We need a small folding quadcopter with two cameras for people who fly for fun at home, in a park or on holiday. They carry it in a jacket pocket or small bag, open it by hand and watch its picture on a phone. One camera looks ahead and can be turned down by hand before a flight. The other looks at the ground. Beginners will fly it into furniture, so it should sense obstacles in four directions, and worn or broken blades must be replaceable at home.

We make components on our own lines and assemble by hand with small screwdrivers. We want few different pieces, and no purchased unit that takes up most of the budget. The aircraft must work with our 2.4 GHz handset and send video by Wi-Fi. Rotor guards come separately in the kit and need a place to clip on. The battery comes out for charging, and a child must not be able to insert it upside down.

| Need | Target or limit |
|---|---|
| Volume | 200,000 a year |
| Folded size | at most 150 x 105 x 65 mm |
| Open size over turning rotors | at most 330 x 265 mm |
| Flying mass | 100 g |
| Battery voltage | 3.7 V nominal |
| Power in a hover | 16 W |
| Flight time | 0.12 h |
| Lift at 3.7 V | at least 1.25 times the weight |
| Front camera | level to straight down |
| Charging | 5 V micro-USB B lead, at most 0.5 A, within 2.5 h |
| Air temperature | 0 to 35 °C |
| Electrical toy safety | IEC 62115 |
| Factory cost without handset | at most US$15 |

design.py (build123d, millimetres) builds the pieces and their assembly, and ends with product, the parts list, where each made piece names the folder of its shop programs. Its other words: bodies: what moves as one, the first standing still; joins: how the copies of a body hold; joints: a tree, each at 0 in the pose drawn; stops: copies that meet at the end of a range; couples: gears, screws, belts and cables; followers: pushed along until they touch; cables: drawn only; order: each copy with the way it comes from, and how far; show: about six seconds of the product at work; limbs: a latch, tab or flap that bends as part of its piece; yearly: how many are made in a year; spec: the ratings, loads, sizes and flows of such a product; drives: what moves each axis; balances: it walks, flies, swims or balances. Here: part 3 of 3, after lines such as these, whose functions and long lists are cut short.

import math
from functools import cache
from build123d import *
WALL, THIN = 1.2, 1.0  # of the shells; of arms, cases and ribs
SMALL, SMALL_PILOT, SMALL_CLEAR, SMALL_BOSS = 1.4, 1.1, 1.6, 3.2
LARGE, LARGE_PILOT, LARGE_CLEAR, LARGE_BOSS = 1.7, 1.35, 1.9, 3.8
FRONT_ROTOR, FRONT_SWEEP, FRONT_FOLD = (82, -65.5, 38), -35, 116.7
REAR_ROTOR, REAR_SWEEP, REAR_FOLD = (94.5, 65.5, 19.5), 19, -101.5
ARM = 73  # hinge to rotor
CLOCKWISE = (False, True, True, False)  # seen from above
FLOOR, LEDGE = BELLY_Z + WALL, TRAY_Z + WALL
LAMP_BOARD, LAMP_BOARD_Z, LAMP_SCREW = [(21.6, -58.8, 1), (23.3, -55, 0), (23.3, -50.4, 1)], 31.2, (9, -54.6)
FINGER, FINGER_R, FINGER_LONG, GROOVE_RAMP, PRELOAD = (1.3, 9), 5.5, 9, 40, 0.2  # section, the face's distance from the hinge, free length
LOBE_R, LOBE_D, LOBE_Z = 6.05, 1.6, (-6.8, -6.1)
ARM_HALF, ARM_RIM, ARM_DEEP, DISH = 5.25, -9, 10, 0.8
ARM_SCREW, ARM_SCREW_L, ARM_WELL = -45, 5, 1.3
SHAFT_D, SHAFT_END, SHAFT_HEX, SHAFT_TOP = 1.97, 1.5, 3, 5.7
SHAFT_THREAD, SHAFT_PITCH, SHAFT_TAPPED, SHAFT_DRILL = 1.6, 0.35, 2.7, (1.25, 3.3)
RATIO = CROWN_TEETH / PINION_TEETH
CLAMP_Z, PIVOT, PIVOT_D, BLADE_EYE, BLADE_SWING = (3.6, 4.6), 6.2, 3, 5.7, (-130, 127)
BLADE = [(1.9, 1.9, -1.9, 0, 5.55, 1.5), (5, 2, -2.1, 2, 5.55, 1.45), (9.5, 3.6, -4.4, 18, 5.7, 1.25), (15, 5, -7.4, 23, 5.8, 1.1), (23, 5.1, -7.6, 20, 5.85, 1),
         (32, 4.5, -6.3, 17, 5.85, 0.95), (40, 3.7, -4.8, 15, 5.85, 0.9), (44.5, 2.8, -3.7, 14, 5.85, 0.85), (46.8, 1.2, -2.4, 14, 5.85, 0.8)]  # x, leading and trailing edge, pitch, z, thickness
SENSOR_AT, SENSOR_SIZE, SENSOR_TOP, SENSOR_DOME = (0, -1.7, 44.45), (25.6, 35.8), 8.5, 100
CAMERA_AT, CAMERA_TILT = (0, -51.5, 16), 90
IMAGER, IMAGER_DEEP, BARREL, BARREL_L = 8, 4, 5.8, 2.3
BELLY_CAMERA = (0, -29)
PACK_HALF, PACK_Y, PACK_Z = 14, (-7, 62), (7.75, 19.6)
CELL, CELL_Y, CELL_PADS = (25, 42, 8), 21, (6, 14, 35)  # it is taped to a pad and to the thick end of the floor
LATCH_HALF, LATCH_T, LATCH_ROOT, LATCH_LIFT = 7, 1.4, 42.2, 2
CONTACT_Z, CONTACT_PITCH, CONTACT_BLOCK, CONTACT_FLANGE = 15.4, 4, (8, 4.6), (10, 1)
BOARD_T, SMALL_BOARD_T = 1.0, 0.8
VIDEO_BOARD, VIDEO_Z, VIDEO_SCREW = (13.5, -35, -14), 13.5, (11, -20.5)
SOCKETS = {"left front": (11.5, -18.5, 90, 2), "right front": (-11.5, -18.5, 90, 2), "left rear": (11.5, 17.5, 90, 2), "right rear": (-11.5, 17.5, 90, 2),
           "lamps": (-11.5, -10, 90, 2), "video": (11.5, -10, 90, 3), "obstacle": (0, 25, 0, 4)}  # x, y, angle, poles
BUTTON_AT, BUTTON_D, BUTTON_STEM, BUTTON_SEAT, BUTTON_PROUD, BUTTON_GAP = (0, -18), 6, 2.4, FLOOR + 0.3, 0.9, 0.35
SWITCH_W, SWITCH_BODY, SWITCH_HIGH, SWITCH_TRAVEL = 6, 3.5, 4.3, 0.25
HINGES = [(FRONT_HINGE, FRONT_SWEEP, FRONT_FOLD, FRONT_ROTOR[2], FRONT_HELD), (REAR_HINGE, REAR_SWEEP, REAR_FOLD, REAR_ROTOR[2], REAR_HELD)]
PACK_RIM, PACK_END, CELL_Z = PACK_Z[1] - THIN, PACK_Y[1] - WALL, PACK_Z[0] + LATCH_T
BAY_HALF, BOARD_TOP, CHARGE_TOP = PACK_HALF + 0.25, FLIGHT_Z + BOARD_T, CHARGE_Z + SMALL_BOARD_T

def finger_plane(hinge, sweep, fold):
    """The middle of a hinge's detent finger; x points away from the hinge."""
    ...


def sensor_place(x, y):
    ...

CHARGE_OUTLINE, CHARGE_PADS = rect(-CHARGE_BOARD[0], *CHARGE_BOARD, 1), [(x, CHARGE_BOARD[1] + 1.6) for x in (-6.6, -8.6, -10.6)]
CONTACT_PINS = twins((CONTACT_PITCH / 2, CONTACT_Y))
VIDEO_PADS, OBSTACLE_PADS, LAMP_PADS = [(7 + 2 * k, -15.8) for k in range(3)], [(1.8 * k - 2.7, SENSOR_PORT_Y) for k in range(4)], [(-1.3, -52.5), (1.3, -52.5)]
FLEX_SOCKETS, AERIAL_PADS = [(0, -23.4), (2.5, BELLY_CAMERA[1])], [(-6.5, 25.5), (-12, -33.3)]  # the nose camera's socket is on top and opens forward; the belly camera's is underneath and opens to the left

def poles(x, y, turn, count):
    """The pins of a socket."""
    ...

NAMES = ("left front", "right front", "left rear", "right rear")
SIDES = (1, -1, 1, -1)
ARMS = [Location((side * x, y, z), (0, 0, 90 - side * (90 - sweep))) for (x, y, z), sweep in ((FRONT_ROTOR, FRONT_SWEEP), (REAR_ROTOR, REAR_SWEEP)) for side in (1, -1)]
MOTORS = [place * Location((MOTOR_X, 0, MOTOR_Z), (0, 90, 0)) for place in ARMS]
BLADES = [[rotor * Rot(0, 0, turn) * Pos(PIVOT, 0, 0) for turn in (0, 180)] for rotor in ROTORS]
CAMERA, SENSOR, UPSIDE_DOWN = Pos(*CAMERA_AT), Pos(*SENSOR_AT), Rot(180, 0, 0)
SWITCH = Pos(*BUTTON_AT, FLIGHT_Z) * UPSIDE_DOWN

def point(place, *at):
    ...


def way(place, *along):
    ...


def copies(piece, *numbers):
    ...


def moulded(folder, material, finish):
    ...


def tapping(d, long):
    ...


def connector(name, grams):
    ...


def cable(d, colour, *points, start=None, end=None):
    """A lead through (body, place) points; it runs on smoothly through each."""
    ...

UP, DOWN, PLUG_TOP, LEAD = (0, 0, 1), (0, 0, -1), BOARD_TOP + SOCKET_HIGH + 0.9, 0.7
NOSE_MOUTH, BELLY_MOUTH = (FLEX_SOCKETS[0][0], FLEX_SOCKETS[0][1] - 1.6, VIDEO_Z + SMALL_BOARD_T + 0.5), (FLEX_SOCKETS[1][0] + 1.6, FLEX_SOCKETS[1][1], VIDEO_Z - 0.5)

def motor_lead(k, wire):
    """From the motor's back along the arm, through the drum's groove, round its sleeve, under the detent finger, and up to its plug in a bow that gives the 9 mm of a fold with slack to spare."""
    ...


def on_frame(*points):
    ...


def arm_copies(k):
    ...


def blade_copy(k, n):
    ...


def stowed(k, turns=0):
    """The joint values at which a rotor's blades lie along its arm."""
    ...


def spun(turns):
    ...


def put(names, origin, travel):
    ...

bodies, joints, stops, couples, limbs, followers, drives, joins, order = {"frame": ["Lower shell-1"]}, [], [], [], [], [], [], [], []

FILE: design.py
for k, (name, place, side) in enumerate(zip(NAMES, ARMS, SIDES)):
    n, (hinge, sweep, fold, top, _), (shell, cover), inward = k + 1, HINGES[k // 2], arm_copies(k), way(place, -1, 0, 0)
    bushes, screws, blade_screws = copies("Bush", 2 * n - 1, 2 * n), copies("Arm screw", 3 * n - 2, 3 * n - 1, 3 * n), copies("Blade screw", 2 * n - 1, 2 * n)
    bodies[f"{name} arm"] = [shell, cover, f"Gear carrier-{n}", f"Motor-{n}", f"Hinge ring-{n}", *bushes, *screws]
    bodies[f"{name} motor"] = [f"Motor shaft-{n}", f"Pinion-{n}"]
    bodies[f"{name} rotor"] = [f"Rotor shaft-{n}", f"Crown gear-{n}", f"Hub-{n}", f"Hub screw-{n}", f"Blade clamp-{n}", *blade_screws]
    first = stowed(k) if k > 1 else {**stowed(k), **stowed(k + 2), f"{NAMES[k + 2]} fold": abs(REAR_FOLD)}  # a front leg passes only a folded rear arm
    joints += [{"name": f"{name} fold", "type": "hinge", "on": "frame", "moves": f"{name} arm", "at": point(place, -ARM, 0, ARM_RIM / 2), "axis": [0, 0, side * math.copysign(1, fold)],
                "range": [0, abs(fold)], "after": first, "holds_by": ["Upper shell-1", shell]},
               {"name": f"{name} rotor", "type": "hinge", "on": f"{name} arm", "moves": f"{name} rotor", "at": point(place, 0, 0, 0), "axis": list(UP)},
               {"name": f"{name} motor", "type": "hinge", "on": f"{name} arm", "moves": f"{name} motor", "at": point(MOTORS[k], 0, 0, 0), "axis": way(place, 1, 0, 0)}]
    for b in (0, 1):
        bodies[f"{name} blade {b + 1}"] = [blade_copy(k, b)]
        joints.append({"name": f"{name} blade {b + 1}", "type": "hinge", "on": f"{name} rotor", "moves": f"{name} blade {b + 1}", "at": point(BLADES[k][b], 0, 0, BLADE[0][4]), "axis": [0, 0, -1 if CLOCKWISE[k] else 1],
                       "range": list(BLADE_SWING), "holds_by": "load"})
        stops += [{"joint": f"{name} blade {b + 1}", "at": at, "between": [blade_copy(k, b), f"Hub-{n}"]} for at in BLADE_SWING]
    stops += [{"joint": f"{name} fold", "at": 0, "between": [shell, "Lower shell-1"]},
              {"joint": f"{name} fold", "at": abs(fold), "between": [cover, "Upper shell-1" if k < 2 else "Lower shell-1"]}]  # a folded front arm lays its leg against the lug
    couples.append({"follows": f"{name} motor", "drive": f"{name} rotor", "ratio": RATIO, "between": [f"Pinion-{n}", f"Crown gear-{n}"]})
    # A motor of 0.545 ohm gives 0.56 mN m an ampere; the gears are 40 : 9 at 90%. It is rated at 1.8 A, and the flight board holds it to 2.3 A, which is the peak.
    # A rotor lifts 0.40 N at 8,500 rpm for 3.7 mN m, and hovers at 7,100. With 0.06 ohm in the pack and 0.07 in each motor's leads and shunt,
    # the four lift 1.7 times the weight on a full cell, 1.5 times at half charge and 1.4 times at 3.7 V
    drives.append({"joint": f"{name} rotor", "by": [f"Motor-{n}", f"Motor shaft-{n}"], "rated": 0.0038, "peak": 0.0049, "speed": 51000})
    finger, tip = finger_plane(hinge, sweep, fold), top + LOBE_Z[0]
    x, y, out = side * finger.origin.X, finger.origin.Y, finger.x_dir
    a, b = (abs(u) * FINGER[0] / 2 + abs(v) * FINGER[1] / 2 + 0.15 for u, v in ((out.X, out.Y), (out.Y, out.X)))
    limbs.append({"name": f"{name} detent", "of": "Upper shell-1", "box": [[x - a, y - b, tip], [x + a, y + b, tip + FINGER_LONG]], "at": [x, y, tip + FINGER_LONG],
                  "axis": [out.Y, -side * out.X, 0], "range": [0, 4]})
    followers.append({"joint": f"{name} detent", "between": [f"{name} detent", shell], "toward": -1})
    joins += [[bush, f"Gear carrier-{n}", "press"] for bush in bushes]
    joins += [[f"Motor-{n}", f"Gear carrier-{n}", "press"], [f"Pinion-{n}", f"Motor shaft-{n}", "press"], [f"Crown gear-{n}", f"Rotor shaft-{n}", "press"]]
    joins.append([f"Hub screw-{n}", f"Rotor shaft-{n}", "glue"])  # a thread-locking patch, which a driver undoes
    order += [{"group": f"{name} motor", "steps": [{"put": [f"Motor-{n}", f"Motor shaft-{n}"]}, put(f"Pinion-{n}", way(place, 1, 0, 0), 8)]},
              {"group": f"{name} drive", "steps": [{"put": [f"Gear carrier-{n}"]}, put(bushes[0], UP, 5), put(bushes[1], DOWN, 10), put(f"Rotor shaft-{n}", UP, 14),
                                                   put(f"Crown gear-{n}", DOWN, 10), put(f"@{name} motor", inward, 20)]},
              {"group": f"{name} arm", "steps": [{"put": [shell]}, put(f"@{name} drive", DOWN, 18), put(cover, DOWN, 6), put(screws, DOWN, 8)]},
              {"group": f"{name} rotor", "steps": [{"put": [f"Hub-{n}"]}, put([blade_copy(k, 0), blade_copy(k, 1)], DOWN, 8), put(f"Blade clamp-{n}", DOWN, 6), put(blade_screws, DOWN, 6)]}]

FORWARD, BACK, LEFT, RIGHT = (0, -1, 0), (0, 1, 0), (1, 0, 0), (-1, 0, 0)
SOCKET_COPIES, PLUG_COPIES = ([*copies(f"Two-pole {part}", 1, 2, 3, 4, 5), f"Video {part}-1", f"Obstacle {part}-1"] for part in ("socket", "plug"))
EMITTER_COPIES = copies("Infrared emitter", 1, 2, 3, 4)
bodies["camera"] = [*copies("Camera half", 1, 2), *copies("Camera knob", 1, 2), *copies("Friction ring", 1, 2), "Camera bezel-1", "Camera window-1", "Camera module-1", "Camera lens-1"]
bodies["battery"] = ["Battery tray-1", "Battery lid-1", "Battery socket-1", "Cell-1", "Charge board-1", "Charge socket-1", *copies("Charge screw", 1, 2)]
bodies["button"], bodies["switch"] = ["Power button-1"], ["Switch stem-1"]
joints += [{"name": "camera tilt", "type": "hinge", "on": "frame", "moves": "camera", "at": list(CAMERA_AT), "axis": list(LEFT), "range": [0, CAMERA_TILT], "holds_by": ["Friction ring-1", "Camera cradle-1"]},
           {"name": "battery", "type": "slide", "on": "frame", "moves": "battery", "at": [0, CELL_Y, CONTACT_Z], "axis": list(BACK), "range": [0, PACK_Y[1] - PACK_Y[0]], "comes_out": True,
            "after": {"battery latch": 5}, "holds_by": ["battery latch", "Lower shell-1"]},
           {"name": "button", "type": "slide", "on": "frame", "moves": "button", "at": [*BUTTON_AT, FLOOR], "axis": list(UP), "range": [0, BUTTON_GAP + SWITCH_TRAVEL], "holds_by": "hand"},
           {"name": "switch", "type": "slide", "on": "frame", "moves": "switch", "at": point(SWITCH, 0, 0, SWITCH_BODY), "axis": list(UP), "range": [0, SWITCH_TRAVEL]}]
followers.append({"joint": "switch", "between": ["Switch stem-1", "Power button-1"], "toward": -1})
stops += [{"joint": "camera tilt", "at": at, "between": ["Camera half-1", "Camera cradle-1"]} for at in (0, CAMERA_TILT)]
stops += [{"joint": "battery", "at": 0, "between": ["Battery tray-1", "Lower shell-1"]}, {"joint": "button", "at": 0, "between": ["Power button-1", "Lower shell-1"]},
          {"joint": "switch", "at": SWITCH_TRAVEL, "between": ["Switch stem-1", "Power switch-1"]}]
limbs.append({"name": "battery latch", "of": "Battery tray-1", "box": [[-LATCH_HALF - 0.5, LATCH_ROOT + 0.2, PACK_Z[0] - 1], [LATCH_HALF + 0.5, PACK_Y[1] + 1, CELL_Z + 0.2]],
              "at": [0, LATCH_ROOT, PACK_Z[0] + LATCH_T / 2], "axis": list(LEFT), "range": [0, 6]})
joins += [[f"{side} lens-1", "Upper shell-1", "glue"] for side in ("Left", "Right")]
joins += [[part, "Flight board-1", "solder"] for part in (*SOCKET_COPIES, "Battery plug-1", "Power switch-1")]
joins += [[plug, socket, "press"] for plug, socket in zip(PLUG_COPIES, SOCKET_COPIES)]  # friction locks, pulled by hand
joins += [[part, "Obstacle board-1", "solder"] for part in (*EMITTER_COPIES, "Infrared receiver-1")] + [["Charge socket-1", "Charge board-1", "solder"]]
joins += [["Camera half-1", "Camera half-2", "glue"], ["Camera module-1", "Camera half-1", "glue"], ["Camera window-1", "Camera half-1", "glue"], ["Camera bezel-1", "Camera half-1", "glue"],
          ["Camera knob-1", "Camera half-1", "glue"], ["Camera knob-2", "Camera half-2", "glue"], ["Camera module-2", "Lower shell-1", "glue"],
          ["Battery lid-1", "Battery tray-1", "weld"], ["Cell-1", "Battery tray-1", "glue"]]  # the lid is welded by ultrasound, and the cell lies on adhesive tape
order += [
    {"group": "camera head", "steps": [{"put": ["Camera half-1"]}, put(["Camera module-1", "Camera lens-1"], RIGHT, 12), put("Camera half-2", RIGHT, 12), put("Camera bezel-1", FORWARD, 5),
                                       put("Camera window-1", FORWARD, 5)]},
    {"group": "left knob", "steps": [{"put": ["Camera knob-1"]}, put("Friction ring-1", RIGHT, 8)]},
    {"group": "right knob", "steps": [{"put": ["Camera knob-2"]}, put("Friction ring-2", LEFT, 8)]},
    {"group": "camera", "steps": [{"put": ["Camera cradle-1"]}, put("@camera head", DOWN, 16), put("@left knob", LEFT, 12), put("@right knob", RIGHT, 12)]},  # the glue is laid in the head's blind sockets
    {"group": "flight board", "steps": [{"put": ["Flight board-1"]}, put(SOCKET_COPIES, UP, 5), put("Battery plug-1", DOWN, 5), put(["Power switch-1", "Switch stem-1"], DOWN, 5)]},
    {"group": "obstacle board", "steps": [{"put": ["Obstacle board-1"]}, put([*EMITTER_COPIES, "Infrared receiver-1"], UP, 5)]},
    {"group": "obstacle module", "steps": [{"put": ["Obstacle cover-1"]}, put("@obstacle board", DOWN, 12), put("Obstacle base-1", DOWN, 5)]},
    {"group": "roof", "steps": [{"put": ["Upper shell-1"]}, put(["Left lens-1", "Right lens-1"], DOWN, 15), put("@obstacle module", UP, 8), put(copies("Roof screw", 1, 2), DOWN, 35)]},
    {"group": "charger", "steps": [{"put": ["Charge board-1"]}, put("Charge socket-1", UP, 5)]},
    {"group": "battery", "steps": [{"put": ["Battery tray-1"]}, put("Cell-1", UP, 14), put("Battery socket-1", UP, 10), put("@charger", UP, 8), put(copies("Charge screw", 1, 2), UP, 8),
                                   put("Battery lid-1", UP, 15)]},
    {"put": ["Lower shell-1"]},
    put("@camera", DOWN, 25), put(copies("Cradle screw", 1, 2, 3), DOWN, 25),
    put("Power button-1", UP, 32),
    put(["Camera module-2", "Camera lens-2"], UP, 32), put("Video board-1", UP, 25), put(copies("Board screw", 5, 6), UP, 28),  # both flat cables are plugged in first, with the board held above the shell
    put("Lamp board-1", UP, 8), put(copies("Lamp screw", 1, 2), UP, 10), put("Grille-1", UP, 8),
    put("Deck-1", UP, 18), put(copies("Deck screw", 1, 2, 3, 4), UP, 20),
    put("@flight board", UP, 25), put(copies("Board screw", 1, 2, 3, 4), UP, 15),
    *[put(f"@{name} arm", UP, 30) for name in NAMES], put(copies("Hinge ring", 1, 2, 3, 4), UP, 6),
    put(PLUG_COPIES, UP, 10), put("@roof", UP, 40), put(copies("Body screw", 1, 2, 3, 4, 5, 6), DOWN, 35),
    *[put(f"@{name} rotor", UP, 10) for name in NAMES], put(copies("Hub screw", 1, 2, 3, 4), UP, 6),
    put("@battery", BACK, 74),
]

GREY, DARK, BLACK, SILVER = "#626467 plastic", "#4b4c4e plastic", "#333436 plastic", "silver paint"
MOTOR, SWITCH_UNIT = "coreless motor 7 x 16, knurled shaft 1, 3.7 V, 1.8 A, 63000 rpm", "tactile switch 6 x 6 x 4.3, surface mount, 1.6 N"
CAMERA_UNIT = "OV2640 camera module 8 x 8 with JPEG encoder, 120 degrees, 2.8 V and 1.2 V, with 19-way flat cable"
PACKED = {joint: value for k in range(4) for joint, value in stowed(k, 6).items()}

product = {
    "name": "Folding dual-camera quadcopter",
    "yearly": 200000,
    "pieces": {
        "Lower shell": moulded("lower_shell", "ABS", DARK), "Upper shell": moulded("upper_shell", "ABS", GREY), "Grille": moulded("grille", "ABS", SILVER),
        "Left lens": moulded("left_lens", "PC", "clear"), "Right lens": moulded("right_lens", "PC", "clear"),
        "Deck": moulded("deck", "ABS", DARK), "Power button": moulded("power_button", "ABS", BLACK),
        "Obstacle cover": moulded("obstacle_cover", "ABS", DARK), "Obstacle base": moulded("obstacle_base", "ABS", DARK),
        "Camera cradle": moulded("camera_cradle", "ABS", DARK), "Camera half": moulded("camera_half", "ABS", DARK), "Camera knob": moulded("camera_knob", "ABS", DARK),
        "Camera bezel": moulded("camera_bezel", "ABS", SILVER), "Camera window": moulded("camera_window", "ABS", "#0c0c0e plastic"),
        "Battery tray": moulded("battery_tray", "ABS", DARK), "Battery lid": moulded("battery_lid", "ABS", DARK),
        **{f"{name.capitalize()} arm": moulded(f"{name.replace(' ', '_')}_arm", "ABS", DARK) for name in NAMES},
        **{f"{name.capitalize()} cover": moulded(f"{name.replace(' ', '_')}_cover", "ABS", DARK) for name in (*NAMES[:2], "rear")},
        "Gear carrier": moulded("gear_carrier", "PA6", SILVER), "Pinion": moulded("pinion", "PA6", "#e8e0c0 plastic"), "Crown gear": moulded("crown_gear", "acetal (POM)", "white plastic"),
        "Rotor shaft": {"folder": "rotor_shaft", "material": "stainless steel 304", "finish": "stainless steel",
                        "threads": [{"male": False, "d": SHAFT_THREAD, "pitch": SHAFT_PITCH, "from": [0, 0, SHAFT_TOP], "to": [0, 0, SHAFT_TOP - SHAFT_TAPPED]}]},
        "Hub": moulded("hub", "PA6", DARK), "Blade clamp": moulded("blade_clamp", "PA6", BLACK),
        "Clockwise blade": moulded("clockwise_blade", "PP", DARK), "Anticlockwise blade": moulded("anticlockwise_blade", "PP", DARK),
        **{f"{name.capitalize()} board": {"folder": f"{name}_board", "material": "FR4", "finish": "black" if name == "obstacle" else "green"} for name in ("flight", "video", "lamp", "obstacle", "charge")},
        "Motor": {"bought": MOTOR, "material": "steel, nickel plated", "finish": "nickel", "grams": 2.5},
        "Motor shaft": {"bought": MOTOR, "material": "stainless steel", "finish": "steel", "grams": 0.1},
        "Bush": {"bought": "flanged sintered bush 2 x 3.5 x 2, flange 4.5 x 0.5", "material": "sintered bronze, oil-soaked", "finish": "bronze", "grams": 0.1},
        "Camera module": {"bought": CAMERA_UNIT, "material": "LCP, silicon", "finish": "black plastic", "grams": 0.45},
        "Camera lens": {"bought": CAMERA_UNIT, "material": "glass", "finish": "#3a4f6e plastic", "grams": 0.02},
        "Friction ring": {"bought": "ORING 3x1", "finish": "black rubber"}, "Hinge ring": {"bought": "ORING 6x1", "finish": "black rubber"},
        "Infrared emitter": {"bought": "infrared LED 3 mm, 940 nm, 1.3 V, 20 mA, 0.03 W, leads bent square", "material": "epoxy", "finish": "#1b1d2a plastic", "grams": 0.07},
        "Infrared receiver": {"bought": "infrared receiver TSOP33138, 38 kHz, leads at 2.54 bent square, 2.7 to 5.5 V, 0.002 W", "material": "epoxy", "finish": "#1b1d2a plastic", "grams": 0.25},
        "Cell": {"bought": "lithium polymer pouch cell 802540, 3.7 V, 650 mAh, 25 C, with protection board (10 A lasting, cut-off between 11 and 16 A) and thermistor", "material": "foil pouch, lithium polymer", "finish": "silver foil", "grams": 15.5},

        "Battery socket": connector("battery blade socket for blades 0.8 x 3, 2 poles, 4 mm pitch, 16 A", 0.4), "Battery plug": connector("battery blade plug for boards, blades 0.8 x 3, 2 poles, 4 mm pitch, 16 A", 0.8),
        "Charge socket": {"bought": "micro-USB B socket for boards, 5 V, 1.8 A", "material": "stainless steel, LCP", "finish": "steel", "grams": 0.22},
        "Two-pole socket": connector("board socket 1.25 mm, 2 poles, 2.5 A", 0.06), "Two-pole plug": connector("crimp plug 1.25 mm, 2 poles, keyed, 2.5 A", 0.05),
        "Video socket": connector("board socket 1.25 mm, 3 poles, 2 A", 0.08), "Video plug": connector("crimp plug 1.25 mm, 3 poles, keyed, 2 A", 0.07),
        "Obstacle socket": connector("board socket 1.25 mm, 4 poles, 2 A", 0.1), "Obstacle plug": connector("crimp plug 1.25 mm, 4 poles, keyed, 2 A", 0.09),
        "Power switch": {"bought": SWITCH_UNIT, "material": "PA66, steel", "finish": "black plastic", "grams": 0.22},
        "Switch stem": {"bought": SWITCH_UNIT, "material": "PA66", "finish": "black plastic", "grams": 0.02},
        **{f"{name} screw": tapping(SMALL, 4) for name in ("Deck", "Board", "Lamp", "Cradle", "Charge", "Blade")},
        "Arm screw": tapping(SMALL, ARM_SCREW_L), "Roof screw": tapping(SMALL, 7), "Body screw": tapping(LARGE, 6),
        "Hub screw": {"bought": "ISO7045 M1.6x3", "finish": "blackened steel"},
    },
    "bodies": bodies, "joins": joins, "joints": joints, "stops": stops, "couples": couples, "limbs": limbs, "followers": followers, "drives": drives, "order": order,
    "balances": True,
    # VBAT, 3.7 V, 4.3 A in a hover, 7.7 A at full throttle (9 A on a full cell) and 9.7 A with every motor at its limit: cell and its protection board, blade socket and plug (16 A), flight board.
    #   The protection board cuts off above every load of flight, and within the cell's 25 C.
    #   Each motor (1.8 A rated, 2.3 A peak): VBAT and one low-side MOSFET with a flywheel diode and a shunt, by two leads through its hinge to a two-pole plug (2.5 A).
    #   The controller holds each to 2.3 A pulse by pulse, and switches all off when one has stayed there for 0.3 s.
    # VSW, 3.7 V, 0.5 A: VBAT through the P-MOSFET that the power button turns on and the controller holds on. With it off, no gate is driven and all motors stop.
    #   Lamp board (60 mA, switched by a transistor): two leads. Video board (0.3 A): three leads. Obstacle board (25 mA): four leads.
    # 3 V, 60 mA: regulator on the flight board, for controller, inertial sensor, barometer and radio.
    # Each camera: 2.8 V and 1.2 V from the video board's regulators, by its flat cable. There are no brakes, encoders or stop button.
    # VBUS, 5 V, 0.4 A: from a USB lead to the charge board in the pack, whose three leads reach the cell and its thermistor.
    "cables": [
        *[motor_lead(k, wire) for k in range(4) for wire in (0, 1)],
        *[cable(LEAD, colour, *on_frame((*pad, LAMP_BOARD_Z + SMALL_BOARD_T), (pad[0], -48, 35.6), (pad[0] - 3, -32, 36), (pole[0] + 3.5, pole[1] - 1, 35 + k), (*pole, PLUG_TOP)), start=UP, end=DOWN)
          for k, (colour, pad, pole) in enumerate(zip(("red plastic", "white plastic"), LAMP_PADS, poles(*SOCKETS["lamps"])))],
        *[cable(LEAD, colour, *on_frame((*pole, PLUG_TOP), (7.5 - k, pole[1] - 1.5, 34.5 + k), (6 - k, -21, 31), (6 - k, -26.5, 24), (pad[0] - 0.5, -21, 18.5 + k / 2), (*pad, VIDEO_Z + SMALL_BOARD_T)), start=UP, end=DOWN)
          for k, (colour, pad, pole) in enumerate(zip(("red plastic", "black plastic", "yellow plastic"), VIDEO_PADS, poles(*SOCKETS["video"])))],
        # The obstacle module's leads lie in a loop, so that they are plugged in with the roof held aside
        *[cable(LEAD, colour, *on_frame((*sensor_place(*pad), SENSOR_AT[2] + WALL), (*sensor_place(*pad), 42), (pad[0], -1, 38), (pad[0], -10, 37.6), (pad[0], -14.5, 33.6), (pad[0], -10, 29.6), (pole[0], 4, 30.5), (pole[0], 20, 36), (*pole, PLUG_TOP)), start=DOWN, end=DOWN)
          for colour, pad, pole in zip(("red plastic", "black plastic", "yellow plastic", "white plastic"), OBSTACLE_PADS, poles(*SOCKETS["obstacle"]))],
        # The cameras' flat cables, 6 wide: each bends in one plane only
        cable(0.3, "#c07818 plastic", ("camera", point(CAMERA, 0, 0, 0)), *on_frame(point(CAMERA, 0, 4.2, 4.2), (0, -45, 26.5), (0, -40, 30), (0, -34.4, 27.5), (0, -33.6, 18), (0, -29, NOSE_MOUTH[2] + 0.1), NOSE_MOUTH),
              start=BACK, end=BACK),
        cable(0.3, "#c07818 plastic", *on_frame(*((x, BELLY_CAMERA[1], z) for x, z in ((IMAGER / 2, FLOOR + 3.5), (8, FLOOR + 2.6), (12, FLOOR + 1.2), (14, FLOOR + 3.2), (12, BELLY_MOUTH[2] - 0.2), (8, BELLY_MOUTH[2]))), BELLY_MOUTH),
              start=LEFT, end=RIGHT),
        # The cell's leads to its socket; its plus, minus and thermistor to the charge board; and the two quarter-wave aerials, whose ends are free
        *[cable(1.0, colour, ("battery", (x, CELL_Y - CELL[1] / 2, CELL_Z + CELL[2] / 2)), ("battery", (x, PACK_Y[0] + CONTACT_BLOCK[1], CONTACT_Z - 1.4))) for colour, (x, _) in zip(("red plastic", "black plastic"), CONTACT_PINS)],
        *[cable(LEAD, colour, *(("battery", (x, *at)) for at in ((0.6, CELL_Z + CELL[2] - 2), (4.2, PACK_RIM - 0.8), (12, PACK_RIM - 0.8), (34, PACK_RIM - 0.8), (42, PACK_RIM - 0.8), (y, CHARGE_TOP))), start=(0, 1, 2), end=(0, 1, -1.5))
          for colour, (x, y) in zip(("red plastic", "black plastic", "white plastic"), CHARGE_PADS)],
        cable(LEAD, "red plastic", *on_frame((*AERIAL_PADS[0], BOARD_TOP), (-5.5, 29, 29.5), (-5, 53.6, 30)), start=UP),
        cable(LEAD, "black plastic", *on_frame((*AERIAL_PADS[1], VIDEO_Z + SMALL_BOARD_T), (-12, -33.8, 26), (-12, -38, 30.3), (-12, -48.5, 30.3)), start=UP),
    ],
    "show": [
        {"light": True, "seconds": 0.3},
        {"move": spun(2), "seconds": 1, "steady": True},
        {"move": {"camera tilt": CAMERA_TILT, **spun(4)}, "seconds": 1, "steady": True},
        {"move": {"camera tilt": 0, **{joint: PACKED[joint] for joint in spun(0)}}, "seconds": 1.4},
        {"move": PACKED, "seconds": 0.7},
        {"move": {f"{name} fold": abs(REAR_FOLD) for name in NAMES[2:]}, "seconds": 1},
        {"move": {f"{name} fold": FRONT_FOLD for name in NAMES[:2]}, "seconds": 1},
    ],
    "spec": {"size": [250, 213, 56], "grams": 100, "volts": 3.7, "watts": 16, "run_hours": 0.12},
}
